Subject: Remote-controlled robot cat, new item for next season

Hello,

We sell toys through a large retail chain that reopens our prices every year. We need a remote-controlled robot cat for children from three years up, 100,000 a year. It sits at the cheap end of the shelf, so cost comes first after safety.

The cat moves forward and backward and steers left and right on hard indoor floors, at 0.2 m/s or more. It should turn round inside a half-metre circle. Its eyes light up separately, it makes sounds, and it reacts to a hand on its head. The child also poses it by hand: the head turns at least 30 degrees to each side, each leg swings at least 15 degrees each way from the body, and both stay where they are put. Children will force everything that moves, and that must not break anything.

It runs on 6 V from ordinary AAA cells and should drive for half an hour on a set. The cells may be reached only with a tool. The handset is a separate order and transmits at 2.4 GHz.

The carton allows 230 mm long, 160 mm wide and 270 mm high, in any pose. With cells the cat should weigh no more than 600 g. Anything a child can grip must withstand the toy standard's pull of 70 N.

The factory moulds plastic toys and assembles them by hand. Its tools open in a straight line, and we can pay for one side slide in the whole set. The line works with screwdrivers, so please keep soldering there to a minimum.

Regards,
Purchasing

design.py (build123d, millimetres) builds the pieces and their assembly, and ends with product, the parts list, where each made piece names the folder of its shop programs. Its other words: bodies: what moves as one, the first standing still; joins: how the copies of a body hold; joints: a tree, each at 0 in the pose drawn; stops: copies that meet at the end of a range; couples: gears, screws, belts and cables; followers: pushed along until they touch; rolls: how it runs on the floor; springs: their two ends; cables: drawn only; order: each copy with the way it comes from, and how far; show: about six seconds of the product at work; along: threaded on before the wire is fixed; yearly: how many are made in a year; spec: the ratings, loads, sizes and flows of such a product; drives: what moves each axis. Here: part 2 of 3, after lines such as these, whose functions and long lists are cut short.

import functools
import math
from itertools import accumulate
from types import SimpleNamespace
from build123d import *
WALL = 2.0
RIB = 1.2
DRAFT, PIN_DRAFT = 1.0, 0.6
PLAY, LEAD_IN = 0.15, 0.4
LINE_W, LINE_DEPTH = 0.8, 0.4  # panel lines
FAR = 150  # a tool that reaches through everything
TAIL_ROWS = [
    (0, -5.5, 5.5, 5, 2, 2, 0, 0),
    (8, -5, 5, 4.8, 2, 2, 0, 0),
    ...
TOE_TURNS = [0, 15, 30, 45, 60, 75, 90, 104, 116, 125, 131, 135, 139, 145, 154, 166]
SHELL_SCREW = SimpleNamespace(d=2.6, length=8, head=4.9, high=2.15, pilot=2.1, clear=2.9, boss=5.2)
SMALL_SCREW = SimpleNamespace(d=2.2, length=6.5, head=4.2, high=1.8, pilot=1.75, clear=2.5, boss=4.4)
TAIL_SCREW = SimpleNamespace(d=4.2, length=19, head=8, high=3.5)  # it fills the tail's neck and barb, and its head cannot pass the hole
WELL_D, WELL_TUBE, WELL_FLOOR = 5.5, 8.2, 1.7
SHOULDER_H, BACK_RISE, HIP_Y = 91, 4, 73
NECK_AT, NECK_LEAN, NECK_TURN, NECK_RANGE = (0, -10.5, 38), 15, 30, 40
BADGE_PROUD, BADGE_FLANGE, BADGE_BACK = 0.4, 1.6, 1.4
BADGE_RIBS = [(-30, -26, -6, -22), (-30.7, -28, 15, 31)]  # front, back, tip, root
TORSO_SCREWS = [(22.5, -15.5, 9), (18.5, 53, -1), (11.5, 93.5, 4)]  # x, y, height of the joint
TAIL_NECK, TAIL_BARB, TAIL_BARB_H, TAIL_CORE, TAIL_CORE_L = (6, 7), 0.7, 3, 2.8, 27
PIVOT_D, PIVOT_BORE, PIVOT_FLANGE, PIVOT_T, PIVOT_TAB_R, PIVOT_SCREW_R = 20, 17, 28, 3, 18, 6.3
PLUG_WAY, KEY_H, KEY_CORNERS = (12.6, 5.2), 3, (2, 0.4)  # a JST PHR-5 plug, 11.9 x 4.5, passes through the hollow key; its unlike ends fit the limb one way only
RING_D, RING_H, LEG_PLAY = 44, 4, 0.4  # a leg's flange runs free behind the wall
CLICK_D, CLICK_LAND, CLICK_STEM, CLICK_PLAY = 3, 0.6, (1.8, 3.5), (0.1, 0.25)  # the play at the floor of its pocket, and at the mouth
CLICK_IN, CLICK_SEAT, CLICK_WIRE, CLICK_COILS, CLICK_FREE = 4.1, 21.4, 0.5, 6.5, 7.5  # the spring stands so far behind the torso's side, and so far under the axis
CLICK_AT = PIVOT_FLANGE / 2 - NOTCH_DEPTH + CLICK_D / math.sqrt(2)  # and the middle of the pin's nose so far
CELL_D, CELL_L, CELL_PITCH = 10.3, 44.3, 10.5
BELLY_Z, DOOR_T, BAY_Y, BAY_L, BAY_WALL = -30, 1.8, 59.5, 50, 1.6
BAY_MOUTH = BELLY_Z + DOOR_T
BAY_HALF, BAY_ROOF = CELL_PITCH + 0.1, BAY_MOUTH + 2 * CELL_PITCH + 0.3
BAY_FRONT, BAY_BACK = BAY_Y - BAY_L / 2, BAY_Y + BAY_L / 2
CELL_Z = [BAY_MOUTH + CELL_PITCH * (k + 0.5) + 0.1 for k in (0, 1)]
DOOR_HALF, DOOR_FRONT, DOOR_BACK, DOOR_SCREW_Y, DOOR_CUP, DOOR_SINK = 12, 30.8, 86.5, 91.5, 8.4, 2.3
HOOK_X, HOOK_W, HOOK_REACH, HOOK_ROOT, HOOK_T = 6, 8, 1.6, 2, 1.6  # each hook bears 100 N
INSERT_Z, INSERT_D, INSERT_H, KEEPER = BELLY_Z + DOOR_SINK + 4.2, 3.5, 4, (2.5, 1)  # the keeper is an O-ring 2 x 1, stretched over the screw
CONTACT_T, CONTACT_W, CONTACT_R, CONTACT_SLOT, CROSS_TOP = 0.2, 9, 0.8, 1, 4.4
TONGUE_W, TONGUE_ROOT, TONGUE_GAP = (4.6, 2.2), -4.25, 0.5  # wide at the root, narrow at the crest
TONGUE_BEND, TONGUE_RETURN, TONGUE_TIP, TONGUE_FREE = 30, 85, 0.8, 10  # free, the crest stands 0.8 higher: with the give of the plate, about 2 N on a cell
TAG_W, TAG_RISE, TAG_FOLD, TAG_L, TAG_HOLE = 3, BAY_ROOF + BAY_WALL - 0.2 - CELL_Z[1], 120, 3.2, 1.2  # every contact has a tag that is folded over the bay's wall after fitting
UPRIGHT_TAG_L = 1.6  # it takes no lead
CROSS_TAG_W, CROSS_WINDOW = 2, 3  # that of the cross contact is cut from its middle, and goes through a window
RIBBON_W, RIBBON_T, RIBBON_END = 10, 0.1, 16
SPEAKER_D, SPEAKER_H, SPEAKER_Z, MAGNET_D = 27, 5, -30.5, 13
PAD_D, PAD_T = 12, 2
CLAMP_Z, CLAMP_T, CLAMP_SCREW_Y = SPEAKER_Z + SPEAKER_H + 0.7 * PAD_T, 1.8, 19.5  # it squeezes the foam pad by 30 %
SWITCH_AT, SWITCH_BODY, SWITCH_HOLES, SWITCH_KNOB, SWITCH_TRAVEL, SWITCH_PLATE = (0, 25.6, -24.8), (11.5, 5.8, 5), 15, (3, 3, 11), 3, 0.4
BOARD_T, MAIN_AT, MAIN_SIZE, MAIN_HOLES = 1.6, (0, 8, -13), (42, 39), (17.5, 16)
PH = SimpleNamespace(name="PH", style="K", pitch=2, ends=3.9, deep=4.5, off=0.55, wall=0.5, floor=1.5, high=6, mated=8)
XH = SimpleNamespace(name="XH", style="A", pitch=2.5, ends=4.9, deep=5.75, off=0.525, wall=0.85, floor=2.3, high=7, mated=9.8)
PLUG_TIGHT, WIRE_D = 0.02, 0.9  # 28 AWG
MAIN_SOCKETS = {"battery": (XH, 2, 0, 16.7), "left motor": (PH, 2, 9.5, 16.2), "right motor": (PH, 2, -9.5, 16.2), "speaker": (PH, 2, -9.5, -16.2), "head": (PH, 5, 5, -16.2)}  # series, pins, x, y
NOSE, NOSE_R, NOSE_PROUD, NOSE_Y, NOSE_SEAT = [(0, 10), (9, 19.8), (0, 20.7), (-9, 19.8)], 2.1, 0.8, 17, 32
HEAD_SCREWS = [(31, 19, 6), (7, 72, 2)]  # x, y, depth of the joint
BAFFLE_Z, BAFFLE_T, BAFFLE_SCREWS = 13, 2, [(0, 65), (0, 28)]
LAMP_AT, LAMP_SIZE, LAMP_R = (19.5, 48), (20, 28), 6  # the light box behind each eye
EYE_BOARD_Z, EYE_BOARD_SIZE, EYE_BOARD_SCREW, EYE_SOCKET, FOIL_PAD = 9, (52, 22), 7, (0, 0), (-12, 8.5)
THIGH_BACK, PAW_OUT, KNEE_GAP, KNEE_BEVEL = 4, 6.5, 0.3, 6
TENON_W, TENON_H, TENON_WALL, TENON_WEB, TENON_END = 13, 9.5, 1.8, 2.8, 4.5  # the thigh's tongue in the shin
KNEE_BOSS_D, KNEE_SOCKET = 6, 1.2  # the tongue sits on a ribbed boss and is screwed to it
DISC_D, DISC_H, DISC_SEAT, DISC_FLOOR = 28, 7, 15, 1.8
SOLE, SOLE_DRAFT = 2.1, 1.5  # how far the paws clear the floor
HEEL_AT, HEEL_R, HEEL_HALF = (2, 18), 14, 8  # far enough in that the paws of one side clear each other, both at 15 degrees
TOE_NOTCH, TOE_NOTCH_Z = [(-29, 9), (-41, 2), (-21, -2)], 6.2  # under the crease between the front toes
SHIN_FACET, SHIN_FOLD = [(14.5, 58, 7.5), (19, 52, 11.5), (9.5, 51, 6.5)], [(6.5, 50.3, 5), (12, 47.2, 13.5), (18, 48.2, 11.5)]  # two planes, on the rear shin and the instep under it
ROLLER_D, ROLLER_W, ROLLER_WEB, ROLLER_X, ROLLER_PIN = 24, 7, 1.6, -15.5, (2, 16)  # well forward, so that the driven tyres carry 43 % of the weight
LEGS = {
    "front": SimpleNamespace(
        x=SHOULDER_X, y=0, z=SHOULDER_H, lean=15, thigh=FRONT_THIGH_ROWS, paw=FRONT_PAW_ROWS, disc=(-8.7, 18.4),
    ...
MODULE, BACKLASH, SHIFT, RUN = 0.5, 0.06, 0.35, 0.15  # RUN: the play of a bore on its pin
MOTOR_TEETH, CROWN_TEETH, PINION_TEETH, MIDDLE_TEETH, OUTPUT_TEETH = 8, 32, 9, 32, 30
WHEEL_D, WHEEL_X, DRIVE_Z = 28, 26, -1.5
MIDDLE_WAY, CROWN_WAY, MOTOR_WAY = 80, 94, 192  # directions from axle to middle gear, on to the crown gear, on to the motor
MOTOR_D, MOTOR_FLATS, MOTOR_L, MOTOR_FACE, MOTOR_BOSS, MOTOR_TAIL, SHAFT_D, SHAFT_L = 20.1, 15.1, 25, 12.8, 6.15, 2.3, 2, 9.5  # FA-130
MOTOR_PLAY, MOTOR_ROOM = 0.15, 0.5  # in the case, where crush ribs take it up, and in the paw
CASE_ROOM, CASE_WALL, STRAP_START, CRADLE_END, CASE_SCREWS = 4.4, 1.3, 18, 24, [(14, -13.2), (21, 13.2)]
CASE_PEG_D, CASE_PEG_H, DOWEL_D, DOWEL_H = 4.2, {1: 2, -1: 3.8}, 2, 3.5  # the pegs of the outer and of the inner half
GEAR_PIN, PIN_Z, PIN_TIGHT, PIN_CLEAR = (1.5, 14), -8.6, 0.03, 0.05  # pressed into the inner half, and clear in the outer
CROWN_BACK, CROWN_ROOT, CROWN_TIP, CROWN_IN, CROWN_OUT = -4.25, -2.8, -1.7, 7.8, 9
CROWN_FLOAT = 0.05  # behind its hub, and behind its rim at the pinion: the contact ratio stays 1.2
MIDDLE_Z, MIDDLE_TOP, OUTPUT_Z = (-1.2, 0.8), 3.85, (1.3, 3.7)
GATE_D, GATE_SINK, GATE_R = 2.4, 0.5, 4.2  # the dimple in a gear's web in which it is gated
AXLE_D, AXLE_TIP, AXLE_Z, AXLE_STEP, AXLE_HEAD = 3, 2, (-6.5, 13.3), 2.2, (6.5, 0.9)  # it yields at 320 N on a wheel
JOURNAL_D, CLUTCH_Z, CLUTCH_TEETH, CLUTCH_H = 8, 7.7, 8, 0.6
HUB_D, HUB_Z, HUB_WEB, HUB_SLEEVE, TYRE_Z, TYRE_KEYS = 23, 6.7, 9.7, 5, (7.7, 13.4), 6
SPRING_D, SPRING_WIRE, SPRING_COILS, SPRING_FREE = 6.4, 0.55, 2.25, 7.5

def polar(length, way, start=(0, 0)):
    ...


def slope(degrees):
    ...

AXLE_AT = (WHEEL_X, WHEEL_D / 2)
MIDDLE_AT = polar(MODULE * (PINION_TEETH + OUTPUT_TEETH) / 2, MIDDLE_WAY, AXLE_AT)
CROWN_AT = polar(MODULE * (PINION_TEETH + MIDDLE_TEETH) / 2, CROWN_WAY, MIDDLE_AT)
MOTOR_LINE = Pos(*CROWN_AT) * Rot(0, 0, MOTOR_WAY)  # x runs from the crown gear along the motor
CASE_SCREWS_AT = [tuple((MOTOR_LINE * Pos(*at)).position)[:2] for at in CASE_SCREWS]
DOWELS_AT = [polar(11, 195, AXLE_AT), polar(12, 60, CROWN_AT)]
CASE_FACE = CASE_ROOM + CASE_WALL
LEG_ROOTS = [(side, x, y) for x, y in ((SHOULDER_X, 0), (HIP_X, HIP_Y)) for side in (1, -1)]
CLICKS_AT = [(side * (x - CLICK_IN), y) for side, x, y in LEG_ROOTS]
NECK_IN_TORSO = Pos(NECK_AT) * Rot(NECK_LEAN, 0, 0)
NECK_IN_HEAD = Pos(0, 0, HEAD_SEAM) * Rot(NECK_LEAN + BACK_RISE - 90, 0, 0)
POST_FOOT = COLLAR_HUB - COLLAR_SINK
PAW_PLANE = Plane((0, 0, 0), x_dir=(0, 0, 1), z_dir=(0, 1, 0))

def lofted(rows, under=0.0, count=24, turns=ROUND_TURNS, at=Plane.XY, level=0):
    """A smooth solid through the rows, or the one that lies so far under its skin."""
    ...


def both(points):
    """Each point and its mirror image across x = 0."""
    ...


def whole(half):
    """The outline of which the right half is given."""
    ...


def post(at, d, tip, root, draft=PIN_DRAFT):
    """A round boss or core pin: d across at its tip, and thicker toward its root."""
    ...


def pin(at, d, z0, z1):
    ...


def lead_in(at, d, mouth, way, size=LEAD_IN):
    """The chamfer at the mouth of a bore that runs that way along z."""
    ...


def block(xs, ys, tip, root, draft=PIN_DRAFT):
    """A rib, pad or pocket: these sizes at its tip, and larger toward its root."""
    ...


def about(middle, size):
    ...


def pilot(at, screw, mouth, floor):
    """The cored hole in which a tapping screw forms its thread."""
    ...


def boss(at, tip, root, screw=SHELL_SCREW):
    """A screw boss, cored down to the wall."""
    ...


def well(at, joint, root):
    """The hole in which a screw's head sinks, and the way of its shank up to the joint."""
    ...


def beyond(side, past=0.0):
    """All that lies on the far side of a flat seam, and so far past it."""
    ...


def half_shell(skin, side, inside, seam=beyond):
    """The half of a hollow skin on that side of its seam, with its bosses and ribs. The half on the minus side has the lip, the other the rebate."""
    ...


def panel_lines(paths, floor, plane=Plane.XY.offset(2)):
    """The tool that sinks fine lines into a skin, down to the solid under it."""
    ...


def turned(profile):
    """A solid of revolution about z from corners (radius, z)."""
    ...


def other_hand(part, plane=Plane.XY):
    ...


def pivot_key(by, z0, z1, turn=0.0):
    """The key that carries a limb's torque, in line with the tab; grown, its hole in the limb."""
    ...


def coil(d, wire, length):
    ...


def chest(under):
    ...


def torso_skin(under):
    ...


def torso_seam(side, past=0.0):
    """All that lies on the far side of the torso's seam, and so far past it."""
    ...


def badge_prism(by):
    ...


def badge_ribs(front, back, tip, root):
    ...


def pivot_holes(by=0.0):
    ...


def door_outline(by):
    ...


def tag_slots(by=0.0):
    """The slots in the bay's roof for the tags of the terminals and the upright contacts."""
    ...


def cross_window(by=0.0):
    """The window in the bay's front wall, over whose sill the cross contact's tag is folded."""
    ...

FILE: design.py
def battery_bay():
    """The room for cells, contacts and door, all open to the belly."""
    low, step = BAY_MOUTH - 0.5, CELL_Z[0] + CROSS_TOP
    with BuildPart() as bay:
        add(block((-BAY_HALF, BAY_HALF), (BAY_FRONT + 2.3, BAY_BACK - 2.3), BAY_ROOF, low))
        for end, way in ((BAY_FRONT, 1), (BAY_BACK, -1)):
            for x in (CELL_PITCH / 2, -CELL_PITCH / 2):
                add(block(about(x, CONTACT_W), (end, end + way * CONTACT_SLOT), BAY_ROOF, low))
                add(block(about(x, CONTACT_W - 2.6), (end + way * 0.5, end + way * 3), BAY_ROOF, low))
        add(block(about(0, CELL_PITCH), (BAY_FRONT - 0.11, BAY_FRONT + 3), step, low))
        add([block(xs, ys, BAY_ROOF + BAY_WALL + 0.5, BAY_ROOF, 0) for xs, ys in tag_slots()])
        with BuildSketch(Plane.XY.offset(BAY_MOUTH)):
            add(door_outline(PLAY))
        extrude(amount=-8)
        add([block(about(x, HOOK_W + 0.6), (DOOR_FRONT + 0.5, BAY_FRONT + 0.5), BAY_MOUTH + HOOK_T + 0.5, low) for x in (HOOK_X, -HOOK_X)])
        add([post((0, DOOR_SCREW_Y), DOOR_CUP + 2 * PLAY, BELLY_Z + DOOR_SINK + 1.6, low), pin((0, DOOR_SCREW_Y), 2.8, low, INSERT_Z)])
        add(pin((0, DOOR_SCREW_Y), KEEPER[0] + 2 * KEEPER[1] + 0.5, low, BELLY_Z + DOOR_SINK + 1.8 + KEEPER[1]))
    return bay.part


def belly_wells():
    return [*(well(at, at[2], -45) for at in both(TORSO_SCREWS)), well((0, -CLAMP_SCREW_Y), CLAMP_Z, -45)]


def main_holes():
    """The main board's four corners: two with screws, then two without."""
    return [(sx * MAIN_HOLES[0], sy * MAIN_HOLES[1]) for sx, sy in ((1, 1), (-1, -1), (1, -1), (-1, 1))]


@functools.cache
def make_lower_torso():
    corners = [(MAIN_AT[0] + x, MAIN_AT[1] + y) for x, y in main_holes()]
    click_mouth = -PIVOT_FLANGE / 2 - 0.3
    with BuildPart() as inside:
        add([post(at, WELL_TUBE, at[2], -40) for at in [*both(TORSO_SCREWS), (0, -CLAMP_SCREW_Y, CLAMP_Z)]])
        add(badge_ribs(*BADGE_RIBS[0]))
        add([block((side * (x - CLICK_IN - CLICK_D / 2 - RIB), side * (x - 1.2)), about(y, CLICK_D + 2 * RIB), click_mouth, -29) for side, x, y in LEG_ROOTS])
        add(block(about(0, 2 * (BAY_HALF + BAY_WALL)), (BAY_FRONT - BAY_WALL, BAY_BACK + BAY_WALL), BAY_ROOF + BAY_WALL, -35))
        add(block(about(0, 2 * (DOOR_HALF + WALL)), (DOOR_FRONT - WALL, DOOR_BACK + WALL), BAY_MOUTH + HOOK_T + 1.5, -35))
        add([post((0, DOOR_SCREW_Y), DOOR_CUP + 3.2, INSERT_Z - 0.6, -35), post((0, DOOR_SCREW_Y), 2 * INSERT_D + 0.4, INSERT_Z + INSERT_H, INSERT_Z - 1)])
        add(turned([(SPEAKER_D / 2 - 1.3, SPEAKER_Z), (SPEAKER_D / 2 + 0.15, SPEAKER_Z), (SPEAKER_D / 2 + 0.2, SPEAKER_Z + 2), (SPEAKER_D / 2 + 1.4, SPEAKER_Z + 2), (SPEAKER_D / 2 + 1.55, -40), (SPEAKER_D / 2 - 1.45, -40)]))
        add(boss((0, CLAMP_SCREW_Y), CLAMP_Z, -40, SMALL_SCREW))
        add([boss((side * SWITCH_HOLES / 2, SWITCH_AT[1]), SWITCH_AT[2], -40, SMALL_SCREW) for side in (1, -1)])
        add([boss(at, MAIN_AT[2], -40, SMALL_SCREW) for at in corners])
    with BuildPart() as openings:
        with BuildSketch(Plane.XY.offset(-45)):  # sound holes and the switch's slot
            Circle(1)
            with PolarLocations(4.5, 6):
                Circle(1)
            with PolarLocations(9, 12, 15):
                Circle(1)
            with Locations(SWITCH_AT[:2]):
                RectangleRounded(SWITCH_KNOB[0] + SWITCH_TRAVEL + 0.8, SWITCH_KNOB[1] + 0.6, 0.3)
        extrude(amount=45 + SPEAKER_Z - 0.5)
        add(pin((0, DOOR_SCREW_Y), INSERT_D, INSERT_Z, INSERT_Z + INSERT_H + 1))
        add([block(about(x, HOOK_W + 0.8), (DOOR_FRONT - WALL - 0.5, BAY_FRONT - BAY_WALL - 0.5), BAY_MOUTH - 0.05, BAY_MOUTH + HOOK_T + 2.3) for x in (HOOK_X, -HOOK_X)])
        add(cross_window())
        for at in CLICKS_AT:
            add([post(at, CLICK_D + CLICK_PLAY[0], -CLICK_SEAT, click_mouth), lead_in(at, CLICK_D + CLICK_PLAY[1], click_mouth, -1, 0.3)])
    with BuildPart() as shell:
        add(half_shell(torso_skin, -1, inside.part, torso_seam))
        add([*pivot_holes(), badge_prism(PLAY), *belly_wells(), battery_bay()], mode=Mode.SUBTRACT)
        add(openings.part, mode=Mode.SUBTRACT)
    return shell.part


def make_badge():
    with BuildPart() as badge:
        add(badge_prism(0) & chest(0).moved(Pos(0, -BADGE_PROUD)))
        add(badge_prism(BADGE_FLANGE) & chest(WALL).moved(Pos(0, 0.1)))
        add(chest(WALL).moved(Pos(0, BADGE_BACK)), mode=Mode.SUBTRACT)
        add(badge_prism(-BADGE_FLANGE) & chest(WALL).moved(Pos(0, -BADGE_PROUD)), mode=Mode.SUBTRACT)
    return badge.part


def make_tail():
    (w, d), b = TAIL_NECK, TAIL_BARB
    with BuildPart() as tail:
        add(lofted(TAIL_ROWS, 0, 22))
        with BuildSketch():
            Rectangle(w - 0.1, d - 0.1)
        extrude(amount=-WALL)
        with BuildSketch(Plane.XY.offset(-WALL)):  # the barb that snaps through the rump
            Rectangle(w + 2 * b, d + 2 * b)
        with BuildSketch(Plane.XY.offset(-WALL - TAIL_BARB_H)):
            Rectangle(w - 0.6, d - 1.2)
        loft()
        add(post((0, 0), TAIL_CORE, TAIL_CORE_L, -WALL - TAIL_BARB_H), mode=Mode.SUBTRACT)
    return tail.part


def make_battery_door():
    at = (0, DOOR_SCREW_Y)
    with BuildPart() as door:
        with BuildSketch():
            add(door_outline(0))
        extrude(amount=DOOR_T)
        add(post(at, DOOR_CUP - 0.1, DOOR_SINK + 1.6, 1))
        with BuildSketch(*(Plane.YZ.offset(x - HOOK_W / 2) for x in (HOOK_X, -HOOK_X))):  # the hooks, with a sloping back and a lead-in
            tip, top = DOOR_FRONT - HOOK_REACH, DOOR_T + HOOK_T
            Polygon((tip, DOOR_T), (DOOR_FRONT + HOOK_ROOT, DOOR_T), (DOOR_FRONT + HOOK_ROOT / 2, top), (tip + LEAD_IN, top), (tip, top - LEAD_IN), align=None)
        extrude(amount=HOOK_W)
        add([post(at, WELL_D, DOOR_SINK, 0), pin(at, 2.6, 0, 5)], mode=Mode.SUBTRACT)
    return door.part


def strip_section(start, way, runs):
    """The side view of bent strip. A run is (length, bend): straight, then so many degrees up or down; start lies on the underside."""
    under, over = [], []
    for length, bend in runs:
        end = polar(length, way, start)
        if length:
            under.append(Edge.make_line(start, end))
            over.append(Edge.make_line(polar(CONTACT_T, way + 90, start), polar(CONTACT_T, way + 90, end)))
        if bend:
            up = math.copysign(90, bend)
            radii = (CONTACT_R + CONTACT_T, CONTACT_R) if bend > 0 else (CONTACT_R, CONTACT_R + CONTACT_T)
            centre = polar(radii[0], way + up, end)
            for edges, r in zip((under, over), radii):
                edges.append(Edge.make_three_point_arc(*(polar(r, way - up + k * bend / 2, centre) for k in range(3))))
            end = polar(radii[0], way - up + bend, centre)
        start, way = end, way + bend
    return Face(Wire([*under, *over, Edge.make_line(under[0] @ 0, over[0] @ 0), Edge.make_line(under[-1] @ 1, over[-1] @ 1)]))


def bend_length(degrees):
    return math.radians(degrees) * (CONTACT_R + CONTACT_T / 2)


TONGUE_L = ((BAY_L - CELL_L) / 2 + 0.04 - 2 * (CONTACT_R + CONTACT_T) + polar(2 * CONTACT_R + CONTACT_T, TONGUE_BEND)[0]) / polar(1, TONGUE_BEND)[1]  # its crest bears on the cell
TONGUE_FLAT = bend_length(TONGUE_BEND + TONGUE_RETURN) + TONGUE_L + TONGUE_TIP
CROSS_FOLD = CROSS_TOP - bend_length(TAG_FOLD) - TAG_L
UPRIGHT_CELLS = [(0, -CELL_PITCH / 2), (0, CELL_PITCH / 2)]
CROSS_CELLS = [(-CELL_PITCH / 2, 0), (CELL_PITCH / 2, 0)]


def tongue():
    """A tapered leaf with its tip turned back, so that a cell rides over it both going in and coming out."""
    shoulder = TONGUE_ROOT + polar(TONGUE_L, TONGUE_BEND)[0] + bend_length(TONGUE_BEND)
    with BuildPart() as leaf:
        with BuildSketch(Plane.YZ):
            add(strip_section((TONGUE_ROOT, 0), 0, [(0, TONGUE_BEND), (TONGUE_L, -TONGUE_RETURN), (TONGUE_TIP, 0)]))
        extrude(amount=TONGUE_W[0], both=True)
        with BuildSketch():
            Polygon(*whole([(TONGUE_W[0] / 2, TONGUE_ROOT), (TONGUE_W[1] / 2, shoulder), (TONGUE_W[1] / 2, CELL_PITCH)]), align=None)
        extrude(amount=5, both=True, mode=Mode.INTERSECT)
    return leaf.part


def contact(cells, top=CELL_PITCH / 2):
    """A plate with a sprung tongue for each cell."""
    xs, ys = zip(*cells)
    with BuildPart() as plate:
        with BuildSketch():
            with Locations((0, max(ys) + top)):
                RectangleRounded(2 * max(xs) + CONTACT_W, 2 * max(ys) + CELL_PITCH / 2 + top, 0.5, align=(Align.CENTER, Align.MAX))
            with Locations(*[(x, y + TONGUE_ROOT) for x, y in cells]):
                Rectangle(TONGUE_W[0] + 2 * TONGUE_GAP, TONGUE_FLAT + TONGUE_GAP, align=(Align.CENTER, Align.MIN), mode=Mode.SUBTRACT)
        extrude(amount=CONTACT_T)
        with Locations(*cells):
            add(tongue())
    return plate.part


def tag(start, rise, fold, width, length=TAG_L):
    """A strip that rises from the plate and is folded back by so many degrees."""
    with BuildPart() as strip:
        with BuildSketch(Plane.YZ):
            add(strip_section((start, 0), 0, [(rise - start, -fold), (bend_length(TAG_FOLD - fold) + length, 0)]))
        extrude(amount=width / 2, both=True)
    return strip.part


def upright(fold):
    with BuildPart() as plate:
        add(contact(UPRIGHT_CELLS))
        add(tag(CELL_PITCH, CELL_PITCH / 2 + TAG_RISE, fold, TAG_W, UPRIGHT_TAG_L))
    return plate.part


def make_upright_contact():
    return upright(TAG_FOLD)


def cross(fold):
    """Its upper edge stops at a rib, clear of the terminals."""
    with BuildPart() as plate:
        add(contact(CROSS_CELLS, CROSS_TOP))
        add(block(about(0, CROSS_TAG_W + 2 * TONGUE_GAP), (CROSS_FOLD, CROSS_TOP + 1), -1, 1, 0), mode=Mode.SUBTRACT)
        add(tag(CROSS_FOLD, CROSS_FOLD, fold, CROSS_TAG_W))
    return plate.part


def make_cross_contact():
    return cross(TAG_FOLD)


def tag_eye(fold):
    """The middle of the tag's solder hole, with z across the strip."""
    bend = Pos(0, TAG_RISE, -CONTACT_R) * Rot(-fold, 0, 0) * Pos(0, 0, CONTACT_R)
    return bend * Pos(0, bend_length(TAG_FOLD - fold) + TAG_L - TAG_HOLE, 0)


def terminal(fold):
    with BuildPart() as plate:
        add(contact([(0, 0)]))
        add(tag(CELL_PITCH / 2, TAG_RISE, fold, TAG_W))
        with Locations(tag_eye(fold)):
            Cylinder(TAG_HOLE / 2, 0.5, mode=Mode.SUBTRACT)
    return plate.part


def make_terminal_contact():
    return terminal(TAG_FOLD)


def make_speaker_clamp():
    front = (0, -CLAMP_SCREW_Y)
    with BuildPart() as clamp:
        with BuildSketch():
            SlotCenterToCenter(2 * CLAMP_SCREW_Y, 5.6, rotation=90)
            Circle(MAGNET_D / 2)
            with Locations((0, CLAMP_SCREW_Y)):
                Circle(SMALL_SCREW.clear / 2, mode=Mode.SUBTRACT)
        extrude(amount=CLAMP_T)
        add(post(front, SHELL_SCREW.boss, 7, 1))
        add(pin(front, SHELL_SCREW.pilot, 0, 7), mode=Mode.SUBTRACT)
    return clamp.part


def make_main_board():
    with BuildPart() as board:
        with BuildSketch():
            RectangleRounded(*MAIN_SIZE, 3.5)
            with Locations(*main_holes()[:2]):
                Circle(SMALL_SCREW.clear / 2, mode=Mode.SUBTRACT)
        extrude(amount=BOARD_T)
    return board.part


# ---------------------------------------------------------------- legs


def past_knee(end, way, reach, bevel):
    """What lies above (way 1) or below (-1) the knee's chevron and reaches so far over it. Its face falls away from the seam by the bevel."""
    line = LEGS[end].knee
    with BuildPart() as tool:
        with BuildSketch() as outline:
            with BuildLine():
                Polyline(*line, (line[-1][0], way * FAR), (line[0][0], way * FAR), close=True)
            make_face()
            if reach:
                offset(amount=reach, kind=Kind.INTERSECTION)
        add([Solid.extrude(outline.face(), (0, -way * 30 * slope(bevel), z)) for z in (30, -30)])
    return tool.part


def thigh_plane(end):
    return Plane.XY.rotated((0, 0, 180 + LEGS[end].lean))


def under_thigh(end, under):
    return past_knee(end, -1, KNEE_GAP + under, 2).moved(Pos(0, -LEGS[end].z))


@functools.cache
def thigh_loft(end, under):
    return lofted(LEGS[end].thigh, under, 16, at=thigh_plane(end))


@functools.cache
def thigh_skin(end, under):
    return thigh_loft(end, under).cut(beyond(1, THIGH_BACK - under), under_thigh(end, under))


def tenon_place(end):
    """The knee peg as the paw sees it; y runs up the tongue."""
    return Pos(*LEGS[end].peg) * Rot(0, 0, LEGS[end].tenon_lean)


def tenon_channel(end, by=0.0):
    """The hollow of the tongue, which leads the wires through the knee and out through a gap in its front wall."""
    half = TENON_W / 2 - TENON_WALL - 0.15 + by
    channel = block((-half, half), (-TENON_END - 2, 13), TENON_H - TENON_WEB + by, -1).fuse(block((-TENON_W, 0), (-TENON_END - 2, 1.5 + by), 5 + by, -1))
    return channel.moved(Pos(0, -LEGS[end].z) * tenon_place(end))


def thigh_screws(end):
    return [tuple(thigh_plane(end).from_local_coords(at))[:2] for at in LEGS[end].thigh_screws]


def pivot_screws():
    return [polar(PIVOT_SCREW_R, BACK_RISE + turn) for turn in (0, 180)]


@functools.cache
def outer_thigh(end):
    knee = Pos(0, -LEGS[end].z) * tenon_place(end)
    with BuildPart() as inside:
        add([boss(at, 0, 20) for at in thigh_screws(end)])
    with BuildPart() as shell:
        add(half_shell(functools.partial(thigh_skin, end), 1, inside.part))
        add(block(about(0, TENON_W - 0.2), (-TENON_END, 20), TENON_H, 0).moved(knee) & under_thigh(end, 0.6))
        add(tenon_channel(end), mode=Mode.SUBTRACT)
        with Locations(knee):
            add([pin((0, 0), KNEE_BOSS_D + PLAY, TENON_H - KNEE_SOCKET, TENON_H), lead_in((0, 0), KNEE_BOSS_D + PLAY, TENON_H, -1, 0.3), pin((0, 0), SHELL_SCREW.clear, 1, TENON_H)], mode=Mode.SUBTRACT)
        add(panel_lines(LEGS[end].lines, thigh_loft(end, LINE_DEPTH), thigh_plane(end).offset(2)), mode=Mode.SUBTRACT)
    return shell.part


def inner_thigh_holes(end):
    back = -THIGH_BACK - 1
    return [
        pivot_key(PLAY / 2, back, 0, BACK_RISE + 90), *(pilot(at, SMALL_SCREW, 2.5, back) for at in pivot_screws()), *(well(at, 0, back) for at in thigh_screws(end)),
    ]


@functools.cache
def inner_thigh(end):
    with BuildPart() as inside:
        add([post(at, WELL_TUBE, 0, -THIGH_BACK) for at in thigh_screws(end)])
        add([post(at, SMALL_SCREW.boss, 2, -THIGH_BACK, DRAFT) for at in pivot_screws()])
        add(pivot_key(RIB, -THIGH_BACK, KEY_H - THIGH_BACK, BACK_RISE + 90))
        add(post((0, 0), PIVOT_D + 1 + 2 * RIB, 1.5, -THIGH_BACK, DRAFT).cut(post((0, 0), PIVOT_D + 0.9, -THIGH_BACK, 1.5, DRAFT)))  # a ring and two ribs spread the pull of the pivot's screws
        add([block((side * (PIVOT_SCREW_R + 1.5), side * (PIVOT_D + RIB + 1) / 2), about(0, RIB), 1.2, -THIGH_BACK, DRAFT).moved(Rot(0, 0, BACK_RISE)) for side in (1, -1)])
    with BuildPart() as shell:
        add(half_shell(functools.partial(thigh_skin, end), -1, inside.part))
        add(inner_thigh_holes(end), mode=Mode.SUBTRACT)
    return shell.part


def toe_notch(under):
    with BuildPart() as tool:
        with BuildSketch(Plane.XY.offset(TOE_NOTCH_Z - under)) as outline:
            Polygon(*TOE_NOTCH, align=None)
            if under:
                offset(amount=under, kind=Kind.INTERSECTION)
        extrude(amount=15, taper=-3)
    return tool.part


def shin_facet(under):
    """What stands outside both the facet and the fold."""
    tool = Solid.make_box(30, 25, 20, Plane((0, 42, 2)))
    for a, b, c in (map(Vector, points) for points in (SHIN_FACET, SHIN_FOLD)):
        normal = (b - a).cross(c - a)
        tool = tool.split(Plane(a, z_dir=normal * normal.Z).offset(-under), Keep.TOP)
    return tool


@functools.cache
def paw_skin(end, under):
    with BuildPart() as paw:
        add(lofted(LEGS[end].paw, under, 32, TOE_TURNS, PAW_PLANE))
        add(past_knee(end, 1, under, KNEE_BEVEL), mode=Mode.SUBTRACT)
        with BuildSketch(Plane.YZ):
            Polygon((SOLE + under, 0), *((y, z) for z, y in ((30, SOLE + under + 30 * slope(SOLE_DRAFT)), (30, -5), (-30, -5), (-30, SOLE + under + 30 * slope(SOLE_DRAFT)))), align=None)
        extrude(amount=FAR, both=True, mode=Mode.SUBTRACT)
        scoop = toe_notch(under) if end == "front" else shin_facet(under)
        add([scoop, scoop.mirror(Plane.XY)], mode=Mode.SUBTRACT)
        if end == "front":  # the bulge of the heel
            with BuildSketch(Plane((*HEEL_AT, 0), x_dir=(1, 0, 0), z_dir=(0, -1, 0))) as section:
                Polygon((0, under - HEEL_HALF), (HEEL_R - under, under - HEEL_HALF), (HEEL_R - under, HEEL_HALF - under), (0, HEEL_HALF - under), align=None)
                fillet(section.vertices().group_by(Axis.X)[-1], HEEL_HALF - 1 - under)
            revolve(axis=Axis((*HEEL_AT, 0), (0, 0, 1)))
    return paw.part


def paw_notches(end, side, by=0.0):
    """The openings of a paw half for the knee tongue and the wheel."""
    depth, start = (TENON_H - PAW_OUT + 0.1, KNEE_BOSS_D / 2 + PLAY) if side > 0 else (PAW_OUT, 2)
    notches = [block(about(0, TENON_W + 0.1 + 2 * by), (start - by, 16), side * (depth + by), -side * 2).moved(tenon_place(end))]
    if end == "front":
        notches.append(block(about(ROLLER_X, ROLLER_D - 2 + 2 * by), (-5, ROLLER_D / 2 + 1 + by), side * (ROLLER_W / 2 + 0.7 + by), -side * 2))
    elif side > 0:
        notches.append(block((WHEEL_X - 13.5 - by, 50), (-5, WHEEL_D / 2 + 11 + by), TYRE_Z[1] + DRIVE_Z + CLUTCH_H + 0.4 + by, -2))
    return notches


def paw_mounts(end, side):
    """What carries the roller's pin, or the gear case by its pegs and the motor by its tail."""
    if end == "front":
        at = (ROLLER_X, ROLLER_D / 2)
        return [post(at, 4.3, side * (ROLLER_W / 2 + 0.7), side * 20).cut(pin(at, ROLLER_PIN[0] + 0.05, 0, side * (ROLLER_PIN[1] / 2 + 0.2)))]
    face = DRIVE_Z + side * CASE_FACE
    seats = [CROWN_AT, AXLE_AT] if side < 0 else [CROWN_AT, CASE_SCREWS_AT[0]]
    behind_motor = [block((MOTOR_FACE + MOTOR_L + MOTOR_TAIL + PLAY, 50), about(0, RIB), -0.5, -20).moved(MOTOR_LINE)] if side < 0 else []
    return [*(post(at, CASE_PEG_D + 2.6, face, side * 20).cut(post(at, CASE_PEG_D - 0.1, side * 20, face)) for at in seats), *behind_motor]


def disc_seat(end):
    at = LEGS[end].disc
    return post(at, DISC_D + 2 * PLAY, DISC_SEAT, 25, DRAFT).fuse(pin(at, SMALL_SCREW.clear, DISC_SEAT - DISC_FLOOR - 0.5, DISC_SEAT))


@functools.cache
def outer_paw(end):
    leg, seat = LEGS[end], TENON_H - KNEE_SOCKET - PAW_OUT
    with BuildPart() as inside:
        add([boss(at, at[2], 20) for at in leg.paw_screws])
        add([post(leg.peg, KNEE_BOSS_D, seat, 20), block((-20, 50), about(leg.peg[1], RIB), TENON_H - PAW_OUT + 0.1, 20)])
        add(pilot(leg.peg, SHELL_SCREW, seat, 20), mode=Mode.SUBTRACT)
        add(post(leg.disc, DISC_D + 3.6, DISC_SEAT - DISC_FLOOR, 25, 3))
        add(paw_mounts(end, 1))
    with BuildPart() as shell:
        add(half_shell(functools.partial(paw_skin, end), 1, inside.part))
        add([*paw_notches(end, 1), disc_seat(end)], mode=Mode.SUBTRACT)
    return shell.part


@functools.cache
def inner_paw(end):
    leg = LEGS[end]
    with BuildPart() as inside:
        add([post(at, WELL_TUBE, at[2], -20) for at in leg.paw_screws])
        add(block(about(0, TENON_W), (-3.5, -3.5 + RIB), -PAW_OUT, -20).moved(tenon_place(end)))
        add(paw_mounts(end, -1))
    with BuildPart() as shell:
        add(half_shell(functools.partial(paw_skin, end), -1, inside.part))
        add([*paw_notches(end, -1), *(well(at, at[2], -25) for at in leg.paw_screws)], mode=Mode.SUBTRACT)
        if end == "rear":  # the wall is relieved at the motor's corner
            add(motor_can(-1, MOTOR_ROOM, CRADLE_END, MOTOR_FACE + MOTOR_L + MOTOR_ROOM, 0).moved(Pos(0, 0, DRIVE_Z)), mode=Mode.SUBTRACT)
    return shell.part


def make_left_front_outer_thigh():
    return outer_thigh("front")


def make_right_front_outer_thigh():
    return other_hand(outer_thigh("front"))


def make_left_front_inner_thigh():
    return inner_thigh("front")


def make_right_front_inner_thigh():
    return other_hand(inner_thigh("front"))


def make_left_front_outer_paw():
    return outer_paw("front")


def make_right_front_outer_paw():
    return other_hand(outer_paw("front"))


def make_left_front_inner_paw():
    return inner_paw("front")


def make_right_front_inner_paw():
    return other_hand(inner_paw("front"))


def make_left_rear_outer_thigh():
    return outer_thigh("rear")


def make_right_rear_outer_thigh():
    return other_hand(outer_thigh("rear"))


def make_left_rear_inner_thigh():
    return inner_thigh("rear")


def make_right_rear_inner_thigh():
    return other_hand(inner_thigh("rear"))


def make_left_rear_outer_paw():
    return outer_paw("rear")


def make_right_rear_outer_paw():
    return other_hand(outer_paw("rear"))


def make_left_rear_inner_paw():
    return inner_paw("rear")


def make_right_rear_inner_paw():
    return other_hand(inner_paw("rear"))

def make_paw_disc():
    r = DISC_D / 2
    with BuildPart() as disc:
        with BuildSketch(Plane.XZ):
            with BuildLine():
                Polyline((r - 1.7, 1.2), (r - 1.6, 0), (r, 0), (r - 0.05, 1.7), (r - 0.5, 2.3), (r - 1.3, 2.5))
                TangentArc((0, DISC_H), (r - 1.3, 2.5), tangent=(1, 0))
                Line((0, DISC_H), (0, DISC_H - 1.7))
                TangentArc((0, DISC_H - 1.7), (r - 1.7, 1.2), tangent=(1, 0))
            make_face()
        revolve(axis=Axis.Z)
        add(post((0, 0), SMALL_SCREW.boss, 0, DISC_H - 1))
        add(pin((0, 0), SMALL_SCREW.pilot, 0, DISC_H - 1.6), mode=Mode.SUBTRACT)
    return disc.part


def make_roller():
    r, w, bore = ROLLER_D / 2, ROLLER_W / 2, ROLLER_PIN[0] / 2 + 0.1
    half = [(bore, w + 0.5), (2.5, w + 0.5), (2.6, ROLLER_WEB / 2), (r - 2, ROLLER_WEB / 2), (r - 1.9, w), (r - 0.8, w), (r - 0.1, w - 0.8)]
    return turned([*half, (r, 0), *((x, -z) for x, z in half[::-1])])


# ---------------------------------------------------------------- the drive


def spur_outline(teeth, shift):
    """Involute teeth at 20 degrees, one of them on +x."""
    pitch = MODULE * teeth / 2
    base, tip, root = pitch * math.cos(math.radians(20)), pitch + MODULE * ((0.9 if shift > 0 else 1) + shift), pitch - MODULE * (1.25 - shift)
    roll = lambda r: math.sqrt(max((r / base) ** 2 - 1, 0)) - math.acos(min(base / r, 1))
    half = lambda r: math.degrees((MODULE * (math.pi / 2 + 2 * shift * slope(20)) - BACKLASH) / (2 * pitch) + roll(pitch) - roll(r))
    start = max(base, root)
    flank = [(r, half(r)) for r in (start, (start + tip) / 2, tip)]
    edges = []
    for k in range(teeth):
        way, next_way = k * 360 / teeth, (k + 1) * 360 / teeth
        for side in (-1, 1):
            edges.append(Edge.make_three_point_arc(*(polar(r, way + side * a) for r, a in flank)))
            if start > root:
                edges.append(Edge.make_line(polar(root, way + side * half(start)), polar(start, way + side * half(start))))
        edges.append(Edge.make_line(polar(tip, way - half(tip)), polar(tip, way + half(tip))))
        edges.append(Edge.make_line(polar(root, way + half(start)), polar(root, next_way - half(start))))
    face = Face(Wire(edges))
    return face if face.normal_at().Z > 0 else -face


def spur(teeth, shift, z0, z1):
    return Solid.extrude(spur_outline(teeth, shift).moved(Pos(0, 0, z0)), (0, 0, z1 - z0))


def gate_dimple(face):
    """A recess in a gear's web, clear of its thrust faces, that hides the stub of the gate."""
    return post((GATE_R, 0), GATE_D, face + GATE_SINK, face - 0.1, 10)


def make_crown_gear():
    """Face teeth for the motor's pinion, whose flanks lie flatter toward the rim, and the first pinion."""
    section = lambda r, tip, root: Wire.make_polygon([(r, -root, CROWN_ROOT - 0.1), (r, root, CROWN_ROOT - 0.1), (r, tip, CROWN_TIP), (r, -tip, CROWN_TIP)])
    tooth = Solid.make_loft([section(CROWN_IN, 0.18, 0.48), section(CROWN_OUT - 0.05, 0.1, 0.72)], ruled=True)
    with BuildPart() as gear:
        add([pin((0, 0), 2 * CROWN_OUT, CROWN_BACK + 0.2, CROWN_ROOT), pin((0, 0), 5, CROWN_BACK, CROWN_ROOT), pin((0, 0), 2 * GATE_R + GATE_D + 0.8, CROWN_ROOT, CROWN_ROOT + GATE_SINK)])
        with PolarLocations(0, CROWN_TEETH):
            add(tooth)
        add(spur(PINION_TEETH, SHIFT, CROWN_ROOT, MIDDLE_Z[1] + 0.3))
        Hole((GEAR_PIN[0] + RUN) / 2)
        add([lead_in((0, 0), GEAR_PIN[0] + RUN, CROWN_BACK, 1, 0.3), gate_dimple(CROWN_BACK + 0.2)], mode=Mode.SUBTRACT)
    return gear.part


def make_middle_gear():
    with BuildPart() as gear:
        add(spur(MIDDLE_TEETH, -SHIFT, *MIDDLE_Z))
        add(spur(PINION_TEETH, SHIFT, MIDDLE_Z[1], MIDDLE_TOP))
        add(pin((0, 0), 4, MIDDLE_Z[0] - 0.25, MIDDLE_Z[0]))
        Hole((GEAR_PIN[0] + RUN) / 2)
        add([lead_in((0, 0), GEAR_PIN[0] + RUN, MIDDLE_Z[0] - 0.25, 1, 0.3), gate_dimple(MIDDLE_Z[0])], mode=Mode.SUBTRACT)
    return gear.part


def make_output_gear():
    """Its long hub runs in the outer case and ends in the ramps of the clutch. The axle's knurl is pressed into it, down to the step."""
    tip, seat = AXLE_TIP / 2, AXLE_D / 2 - 0.03
    with BuildPart() as gear:
        add(spur(OUTPUT_TEETH, -SHIFT, *OUTPUT_Z))
        add([pin((0, 0), JOURNAL_D + 2, OUTPUT_Z[1], CASE_ROOM - PLAY), post((0, 0), JOURNAL_D - 0.05, CLUTCH_Z, OUTPUT_Z[1]), clutch_teeth()])
        add(turned([(0, 0), (tip + 0.05, 0), (tip + 0.05, AXLE_STEP + 0.05), (seat, AXLE_STEP + seat - tip), (seat, CLUTCH_Z), (0, CLUTCH_Z)]), mode=Mode.SUBTRACT)
        add([lead_in((0, 0), 2 * seat, CLUTCH_Z, -1, 0.3), gate_dimple(OUTPUT_Z[0])], mode=Mode.SUBTRACT)
    return gear.part


def clutch_teeth(by=0.0):
    """The ramps on the output gear; grown, their seats in the hub."""
    with BuildPart() as teeth:
        for k in range(CLUTCH_TEETH):
            with BuildSketch(Plane.YZ.rotated((0, 0, k * 360 / CLUTCH_TEETH)).offset(2.3 - by)):
                Polygon((-CLUTCH_H - 0.2, CLUTCH_Z), (CLUTCH_H + 0.2, CLUTCH_Z), (0.2 - by / 2, CLUTCH_Z + CLUTCH_H + by / 2), (by / 2 - 0.2, CLUTCH_Z + CLUTCH_H + by / 2), align=None)
            extrude(amount=1.5 + 2 * by)
    return teeth.part


def tyre_keys(by=0.0):
    """The ribs on the hub that drive the tyre; grown, their grooves in it."""
    key = block((HUB_D / 2 - 1, HUB_D / 2 + 0.6 + by), about(0, RIB + by), TYRE_Z[1] - 0.4 + 8 * by, TYRE_Z[0])
    return [key.moved(Rot(0, 0, (k + 0.5) * 360 / TYRE_KEYS)) for k in range(TYRE_KEYS)]


def make_wheel_hub():
    r, bore, sleeve = HUB_D / 2, AXLE_D / 2 + 0.1, HUB_SLEEVE / 2  # the bore clears the axle's knurl
    with BuildPart() as hub:
        add(turned([(bore, CLUTCH_Z), (r - 1.5, CLUTCH_Z), (r - 1.4, HUB_Z), (r + 0.8, HUB_Z), (r + 0.8, TYRE_Z[0]), (r, TYRE_Z[0]), (r - 0.06, TYRE_Z[1] - 0.4), (r - 0.4, TYRE_Z[1]), (r - 1.4, TYRE_Z[1]), (r - 1.5, HUB_WEB), (sleeve, HUB_WEB), (sleeve - 0.05, AXLE_Z[1] - 1), (bore + 0.3, AXLE_Z[1] - 1), (bore, AXLE_Z[1] - 1.3)]))
        add(tyre_keys())
        add(clutch_teeth(0.1), mode=Mode.SUBTRACT)
    return hub.part


def make_tyre():
    r, bore = WHEEL_D / 2, HUB_D / 2 - 0.35  # stretched 3 %
    with BuildPart() as tyre:
        with BuildSketch(Plane.XZ) as section:
            Polygon((bore, TYRE_Z[0]), (r, TYRE_Z[0]), (r, TYRE_Z[1]), (bore - 0.06, TYRE_Z[1]), align=None)
            fillet(section.vertices().group_by(Axis.X)[-1], 1.5)
        revolve(axis=Axis.Z)
        add(tyre_keys(0.1), mode=Mode.SUBTRACT)
    return tyre.part


def axle_profile():
    thin, r, head, (tip, neck) = AXLE_TIP / 2, AXLE_D / 2, AXLE_HEAD[0] / 2, AXLE_Z
    return [(0, tip), (thin - 0.3, tip), (thin, tip + 0.4), (thin, AXLE_STEP), (r, AXLE_STEP + r - thin), (r, neck), (head, neck), (head, neck + AXLE_HEAD[1] - 0.2), (head - 0.2, neck + AXLE_HEAD[1]), (0, neck + AXLE_HEAD[1])]


def make_axle():
    return turned(axle_profile())


def make_clutch_spring():
    return coil(SPRING_D, SPRING_WIRE, AXLE_Z[1] - HUB_WEB)


def motor_can(side, by, start, end, past=1):
    """That side of the motor's can, grown, from start to end along it."""
    can = Solid.make_cylinder(MOTOR_D / 2 + by, 2 * MOTOR_L, Plane.YZ) & block((start, end), (-FAR, FAR), side * (MOTOR_FLATS / 2 + by), -side * past)
    return can.moved(MOTOR_LINE)


def motor_pocket(side, by=0.0):
    """The seats of the motor's can and of its front boss, which centres the pinion."""
    nose = Solid.make_cylinder(MOTOR_BOSS / 2 + 0.05 + by, 4, Plane.YZ.offset(MOTOR_FACE - 3))
    return motor_can(side, MOTOR_PLAY + by, MOTOR_FACE - by, FAR).fuse(nose.moved(MOTOR_LINE))


def gear_chambers(out, side):
    """Round the three gears and on toward the motor: the room inside a case half, or its outside."""
    tip, half = side * (CASE_ROOM + out), MOTOR_D / 2 + MOTOR_PLAY + out
    wheels = ((CROWN_AT, 2 * CROWN_OUT), (MIDDLE_AT, MODULE * (MIDDLE_TEETH + 1.1)), (AXLE_AT, MODULE * (OUTPUT_TEETH + 1.1)))
    return [*(post(at, d + 0.7 + 2 * out, tip, 0) for at, d in wheels), block((0, CRADLE_END if out else MOTOR_FACE - CASE_WALL), (-half, half), tip, 0).moved(MOTOR_LINE)]


def case_half(side):
    """What both halves have: chambers, the motor's strap with its crush ribs, the lugs of screws and dowels, and the pegs that sit in the paw."""
    face, strap = side * CASE_FACE, MOTOR_PLAY + CASE_WALL
    with BuildPart() as case:
        add([*gear_chambers(CASE_WALL, side), motor_can(side, strap, STRAP_START, CRADLE_END - 1, -1)])
        add([post(at, SMALL_SCREW.boss + 0.6, face if side > 0 else -WELL_FLOOR, 0) for at in CASE_SCREWS_AT])
        add([post(at, DOWEL_D + 2 * RIB, side * (DOWEL_H + 1.3 if side > 0 else WALL), 0) for at in DOWELS_AT])
        add([*gear_chambers(0, side), motor_pocket(side)], mode=Mode.SUBTRACT)
        add([block((STRAP_START + 0.5, CRADLE_END - 1.5), about(y, 0.6), side * MOTOR_FLATS / 2, side * (MOTOR_FLATS / 2 + 0.5), 45).moved(MOTOR_LINE) for y in (3.5, -3.5)])
        pegs = (CROWN_AT, CASE_SCREWS_AT[0]) if side > 0 else (CROWN_AT, MIDDLE_AT, AXLE_AT)
        add([post(at, CASE_PEG_D - 0.1, face + side * CASE_PEG_H[side], side * (CASE_ROOM + 1)) for at in pegs])
    return case.part


def outer_gear_case():
    """The lid, with the wheel's bearing. Funnels catch the gear pins and the dowels."""
    pin_mouths, pin_hole, bearing = ((CROWN_AT, MIDDLE_Z[1] + 0.3 + PLAY), (MIDDLE_AT, MIDDLE_TOP + PLAY)), GEAR_PIN[0] + PIN_CLEAR, JOURNAL_D + 0.2
    with BuildPart() as case:
        add(case_half(1))
        add([post(at, 3.6, mouth, CASE_ROOM + 0.5) for at, mouth in pin_mouths])
        add([post(MIDDLE_AT, 3.6, HUB_Z - 0.3, CASE_ROOM + 0.5), post(AXLE_AT, bearing + 2 * CASE_WALL, CLUTCH_Z - 0.3, CASE_ROOM + 0.5)])
        add([pilot(at, SMALL_SCREW, 0, CASE_FACE + CASE_PEG_H[1]) for at in CASE_SCREWS_AT], mode=Mode.SUBTRACT)
        for at, d, mouth, floor in (*((at, pin_hole, mouth, PIN_Z + GEAR_PIN[1] + 0.1) for at, mouth in pin_mouths), *((at, DOWEL_D + PLAY, 0, DOWEL_H + 0.3) for at in DOWELS_AT), (AXLE_AT, bearing, CASE_ROOM, CLUTCH_Z)):
            add([pin(at, d, mouth, floor), lead_in(at, d, mouth, 1)], mode=Mode.SUBTRACT)
    return case.part


def inner_gear_case():
    """The half in which the train is built up: the pins stand deep in it, and two pads back the crown gear."""
    floor, crown_seat = -CASE_ROOM, CROWN_BACK - CROWN_FLOAT
    with BuildPart() as case:
        add(case_half(-1))
        add(post(MIDDLE_AT, 4.6, MIDDLE_Z[0] - 0.25 - PLAY, floor - 0.5).split(Plane((*MIDDLE_AT, 0), z_dir=(*polar(1, CROWN_WAY), 0)), Keep.BOTTOM))
        add([pin(CROWN_AT, 5, floor - 0.5, crown_seat), block((CROWN_IN - 0.5, CROWN_OUT), about(0, 3), crown_seat + 0.2, floor - 0.5, 45).moved(MOTOR_LINE)])
        with Locations(*DOWELS_AT):
            add(turned([(0, 0), (DOWEL_D / 2, 0), (DOWEL_D / 2, DOWEL_H - 1), (DOWEL_D / 2 - LEAD_IN, DOWEL_H), (0, DOWEL_H)]))
        add([*(pin(at, SMALL_SCREW.clear, -WELL_FLOOR, 0) for at in CASE_SCREWS_AT), *(post(at, SMALL_SCREW.head + 0.2, -WELL_FLOOR, -CASE_FACE) for at in CASE_SCREWS_AT)], mode=Mode.SUBTRACT)
        for at, d, mouth, bottom in ((CROWN_AT, GEAR_PIN[0] - PIN_TIGHT, crown_seat, PIN_Z), (MIDDLE_AT, GEAR_PIN[0] - PIN_TIGHT, MIDDLE_Z[0] - 0.25 - PLAY, PIN_Z), (AXLE_AT, AXLE_TIP + RUN, floor, AXLE_Z[0] - 0.2)):
            add([pin(at, d, mouth, bottom), lead_in(at, d, mouth, -1)], mode=Mode.SUBTRACT)
    return case.part


def make_left_outer_gear_case():
    return outer_gear_case()


def make_left_inner_gear_case():
    return inner_gear_case()


def make_right_outer_gear_case():
    return other_hand(outer_gear_case())


def make_right_inner_gear_case():
    return other_hand(inner_gear_case())


# ---------------------------------------------------------------- bought parts


def make_motor():
    """130 size. The shaft leaves along +z from the front face; the flats face x and the two tags +y."""
    with BuildPart() as motor:
        with BuildSketch():
            Circle(MOTOR_D / 2)
            Rectangle(MOTOR_FLATS, MOTOR_D, mode=Mode.INTERSECT)
        extrude(amount=-MOTOR_L)
        add([pin((0, 0), MOTOR_BOSS, 0, 1.6), pin((0, 0), 10, -MOTOR_L - MOTOR_TAIL, -MOTOR_L)])
        with Locations((3, MOTOR_D / 2, 4 - MOTOR_L), (-3, MOTOR_D / 2, 4 - MOTOR_L)):
            Box(0.4, 3, 1.8)
        add(pin((0, 0), SHAFT_D + 0.05, -MOTOR_L, 1.6), mode=Mode.SUBTRACT)
    return motor.part


def make_motor_shaft():
    with BuildPart() as shaft:
        add(pin((0, 0), SHAFT_D, 0.1 - MOTOR_L, SHAFT_L))
    return shaft.part


def make_motor_pinion():
    with BuildPart() as pinion:
        add(spur(MOTOR_TEETH, 0.25, 2.5, 6.5))
        Hole(SHAFT_D / 2 - 0.02)
    return pinion.part


def dowel(d, length):
    return turned([(0, 0), (0.4 * d, 0), (d / 2, 0.1 * d), (d / 2, length - 0.1 * d), (0.4 * d, length), (0, length)])


def make_gear_pin():
    return dowel(*GEAR_PIN)


def make_roller_pin():
    return dowel(*ROLLER_PIN)


def pan_screw(d, length, head, high, point, **_):
    with BuildPart() as screw:
        add(turned([(0, -length), (point[0] / 2, -length), (d / 2, point[1] - length), (d / 2, 0), (head / 2, 0), (head / 2, 0.55 * high), (head / 3, high), (0, high)]))
        with BuildSketch(Plane.XY.offset(high)):
            Rectangle(head / 2, 0.25 * d)
            Rectangle(0.25 * d, head / 2)
        extrude(amount=-0.55 * high, mode=Mode.SUBTRACT)
    return screw.part


def tapping_screw(size):
    return pan_screw(point=(0.2 * size.d, 0.8 * size.d), **vars(size))


def make_shell_screw():
    return tapping_screw(SHELL_SCREW)


def make_small_screw():
    return tapping_screw(SMALL_SCREW)


def make_tail_screw():
    return tapping_screw(TAIL_SCREW)


def make_door_screw():
    return pan_screw(2.5, 8, 5, 2.1, (1.9, 0.3))


def make_door_insert():
    with BuildPart() as insert:
        with BuildSketch():
            Circle(INSERT_D / 2)
            Circle(1.25, mode=Mode.SUBTRACT)
        extrude(amount=-INSERT_H)
    return insert.part


def make_screw_keeper():
    with BuildPart() as ring:
        Torus(sum(KEEPER) / 2, KEEPER[1] / 2)
    return ring.part


def make_pull_ribbon():
    """Glued to one wall of the bay. It runs over the cells, and its free end lies under the door."""
    foot = BAY_HALF + (BAY_ROOF - BAY_MOUTH) * slope(PIN_DRAFT)
    lay = lambda t: [(foot - t, BAY_MOUTH), (BAY_HALF - t, BAY_ROOF - t), (t - BAY_HALF, BAY_ROOF - t), (t - foot, BAY_MOUTH + t), (RIBBON_END - foot, BAY_MOUTH + t)]
    with BuildPart() as ribbon:
        with BuildSketch(Plane.XZ):
            Polygon(*lay(0), *lay(RIBBON_T)[::-1], align=None)
        extrude(amount=RIBBON_W / 2, both=True)
    return ribbon.part


def make_foam_pad():
    with BuildPart() as pad:
        with BuildSketch():
            Circle(PAD_D / 2)
        extrude(amount=PAD_T)
    return pad.part


def make_cell():
    r = CELL_D / 2
    return turned([(0, 0), (r - 0.4, 0), (r, 0.5), (r, CELL_L - 1.7), (r - 0.4, CELL_L - 1.2), (1.85, CELL_L - 1.2), (1.85, CELL_L), (0, CELL_L)])


def make_speaker():
    r = SPEAKER_D / 2
    with BuildPart() as speaker:
        add(turned([(0, 0.6), (r - 1.5, 0.6), (r - 1.3, 0), (r, 0), (r, 2.2), (MAGNET_D / 2, 3), (MAGNET_D / 2, SPEAKER_H), (0, SPEAKER_H)]))
        with Locations((-r + 3, 2, 2.6), (-r + 3, -2, 2.6)):
            Box(2.5, 2, 1.2)
    return speaker.part


def make_switch():
    with BuildPart() as switch:
        with BuildSketch():
            SlotOverall(SWITCH_HOLES + 5.8, SWITCH_BODY[1])
            with Locations((SWITCH_HOLES / 2, 0), (-SWITCH_HOLES / 2, 0)):
                Circle(1.2, mode=Mode.SUBTRACT)
        extrude(amount=SWITCH_PLATE)
        Box(SWITCH_BODY[0] - 1, *SWITCH_BODY[1:], align=(Align.CENTER, Align.CENTER, Align.MIN))
        with Locations(*[(x, 0, SWITCH_BODY[2]) for x in (-3, 0, 3)]):
            Box(0.4, 1.6, 2.5, align=(Align.CENTER, Align.CENTER, Align.MIN))
        Box(SWITCH_KNOB[0] + SWITCH_TRAVEL, SWITCH_KNOB[1] + 0.1, 6, mode=Mode.SUBTRACT)
    return switch.part


def make_switch_knob():
    with BuildPart() as knob:
        with BuildSketch(Plane.XY.offset(2.95)):
            Rectangle(*SWITCH_KNOB[:2])
        extrude(amount=-SWITCH_KNOB[2] - 2.95)
    return knob.part


def socket(series, pins):
    """JST top-entry header, with the slot that keys its plug."""
    length = (pins - 1) * series.pitch + series.ends
    with BuildPart() as header:
        with Locations((0, -series.off)):
            Box(length, series.deep, series.high, align=(Align.CENTER, Align.CENTER, Align.MIN))
        with Locations((0, -series.off, series.floor)):
            Box(length - 2 * series.wall, series.deep - 2 * series.wall, series.high, align=(Align.CENTER, Align.CENTER, Align.MIN), mode=Mode.SUBTRACT)
            with Locations((0, (series.deep - series.wall) / 2)):
                Box(length - 4.7, 2 * series.wall, series.high, align=(Align.CENTER, Align.CENTER, Align.MIN), mode=Mode.SUBTRACT)
    return header.part


def plug(series, pins):
    length, inset, high = (pins - 1) * series.pitch + series.ends, 2 * series.wall - PLUG_TIGHT, series.mated - series.floor
    with BuildPart() as housing:
        with Locations((0, -series.off, series.floor)):
            Box(length - inset, series.deep - inset, high, align=(Align.CENTER, Align.CENTER, Align.MIN))
            with Locations((0, series.deep / 2)):
                Box(length - 4.8, series.wall + 0.2, high, align=(Align.CENTER, Align.MAX, Align.MIN))
        with Locations((0, -series.off, series.mated)):
            Box(length, series.deep, 1, align=(Align.CENTER, Align.CENTER, Align.MAX))
    return housing.part


def make_battery_socket():
    return socket(XH, 2)


def make_two_pin_socket():
    return socket(PH, 2)


def make_five_pin_socket():
    return socket(PH, 5)


def make_battery_plug():
    return plug(XH, 2)


def make_two_pin_plug():
    return plug(PH, 2)


def make_five_pin_plug():
    return plug(PH, 5)


# ---------------------------------------------------------------- where everything stands

TORSO = Pos(0, 0, SHOULDER_H) * Rot(BACK_RISE, 0, 0)
NECK = TORSO * NECK_IN_TORSO
TURNED_NECK = NECK * Rot(0, 0, NECK_TURN)
HEAD = TURNED_NECK * NECK_IN_HEAD.inverse()
EYE_BOARD = HEAD * Pos(0, LAMP_AT[1], EYE_BOARD_Z)
MAIN_BOARD = TORSO * Pos(MAIN_AT)
FLIP = Rot(180, 0, 0)
LIMBS = [(end, side) for end in LEGS for side in (1, -1)]  # 1 is the cat's left
SIDES = (1, -1)


def thigh_place(end, side):
    leg = LEGS[end]
    return Pos(side * (leg.x + RING_H + THIGH_BACK), leg.y, leg.z) * Plane.YZ.location


def paw_place(end, side):
    return thigh_place(end, side) * Pos(0, -LEGS[end].z, side * PAW_OUT)


def drive_place(side):
    return paw_place("rear", side) * Pos(0, 0, side * DRIVE_Z)


def fitted(place, side, at, z=0.0, turn=0.0):
    """The place of a piece that both sides share: on the right side it is turned over."""
    return place * Pos(*at[:2], side * z) * Rot(0, 0, turn) * (FLIP if side < 0 else Pos())


def meshed(teeth, turn, other_teeth, way):
    """How a gear stands when it meshes with one that stands at turn, and lies that way from it."""
    return way + 180 - (180 - teeth * (way - turn)) / other_teeth


def in_bay(x, y, z, way):
    """A contact against the end wall of the bay, facing that way along y."""
    return TORSO * Plane((x, y, z), x_dir=(-way, 0, 0), z_dir=(0, way, 0)).location


CROWN_TURN = MOTOR_WAY + 180 / CROWN_TEETH
MIDDLE_TURN = meshed(PINION_TEETH, CROWN_TURN, MIDDLE_TEETH, CROWN_WAY + 180)
OUTPUT_TURN = meshed(PINION_TEETH, MIDDLE_TURN, OUTPUT_TEETH, MIDDLE_WAY + 180)
MOTORS = [drive_place(side) * MOTOR_LINE * Plane((MOTOR_FACE, 0, 0), x_dir=(0, 0, -1), z_dir=(-1, 0, 0)).location for side in SIDES]
PIVOTS = [*(fitted(thigh_place(*limb), limb[1], (0, 0), -THIGH_BACK, BACK_RISE + 90) for limb in LIMBS), TURNED_NECK * Pos(0, 0, POST_FOOT) * Rot(0, 0, 90)]
CLICKS = [TORSO * Pos(*at, -CLICK_AT) for at in CLICKS_AT]
SOCKETS = {name: MAIN_BOARD * Pos(x, y, BOARD_T) for name, (_, _, x, y) in MAIN_SOCKETS.items()} | {"eyes": EYE_BOARD * Pos(*EYE_SOCKET) * FLIP}
TWO_PIN, FIVE_PIN = ["left motor", "right motor", "speaker"], ["head", "eyes"]
CELLS = [(side * CELL_PITCH / 2, z, side * way) for z, way in zip(CELL_Z, (1, -1)) for side in SIDES]  # x, z, and the way of the plus pole along y

# The screws, by what they hold
SHELL_SCREWS = {
    "torso": [TORSO * Pos(x, y, z - WELL_FLOOR) * FLIP for x, y, z in both(TORSO_SCREWS)],
    "clamp": [TORSO * Pos(0, -CLAMP_SCREW_Y, CLAMP_Z - WELL_FLOOR) * FLIP],
    "head": [HEAD * Pos(x, y, z - WELL_FLOOR) * FLIP for x, y, z in both(HEAD_SCREWS)],
    **{("thigh", end, side): [fitted(thigh_place(end, side), side, at, -WELL_FLOOR) * FLIP for at in thigh_screws(end)] for end, side in LIMBS},
    **{("knee", end, side): [fitted(paw_place(end, side), side, LEGS[end].peg, TENON_H - TENON_WEB - PAW_OUT) * FLIP] for end, side in LIMBS},
    **{("paw", end, side): [fitted(paw_place(end, side), side, at, at[2] - WELL_FLOOR) * FLIP for at in LEGS[end].paw_screws] for end, side in LIMBS},
}
SMALL_SCREWS = {
    "clamp": [TORSO * Pos(0, CLAMP_SCREW_Y, CLAMP_Z + CLAMP_T)],
    "switch": [TORSO * Pos(SWITCH_AT) * Pos(side * SWITCH_HOLES / 2, 0, SWITCH_PLATE) for side in SIDES],
    "main board": [MAIN_BOARD * Pos(*at, BOARD_T) for at in main_holes()[:2]],
    "nose": [HEAD * Pos(0, NOSE_Y, NOSE_SEAT - 1.6) * FLIP],
    "baffle": [HEAD * Pos(*at, BAFFLE_Z) * FLIP for at in BAFFLE_SCREWS],
    "eye board": [EYE_BOARD * Pos(0, side * EYE_BOARD_SCREW) * FLIP for side in SIDES],
    **{("pivot", k): [pivot * Pos(0, side * PIVOT_SCREW_R, -WALL) * FLIP for side in SIDES] for k, pivot in enumerate(PIVOTS, 1)},
    **{("disc", end, side): [fitted(paw_place(end, side), side, LEGS[end].disc, DISC_SEAT - DISC_FLOOR) * FLIP] for end, side in LIMBS},
    **{("case", side): [fitted(drive_place(side), side, at, -WELL_FLOOR) * FLIP for at in CASE_SCREWS_AT] for side in SIDES},
}
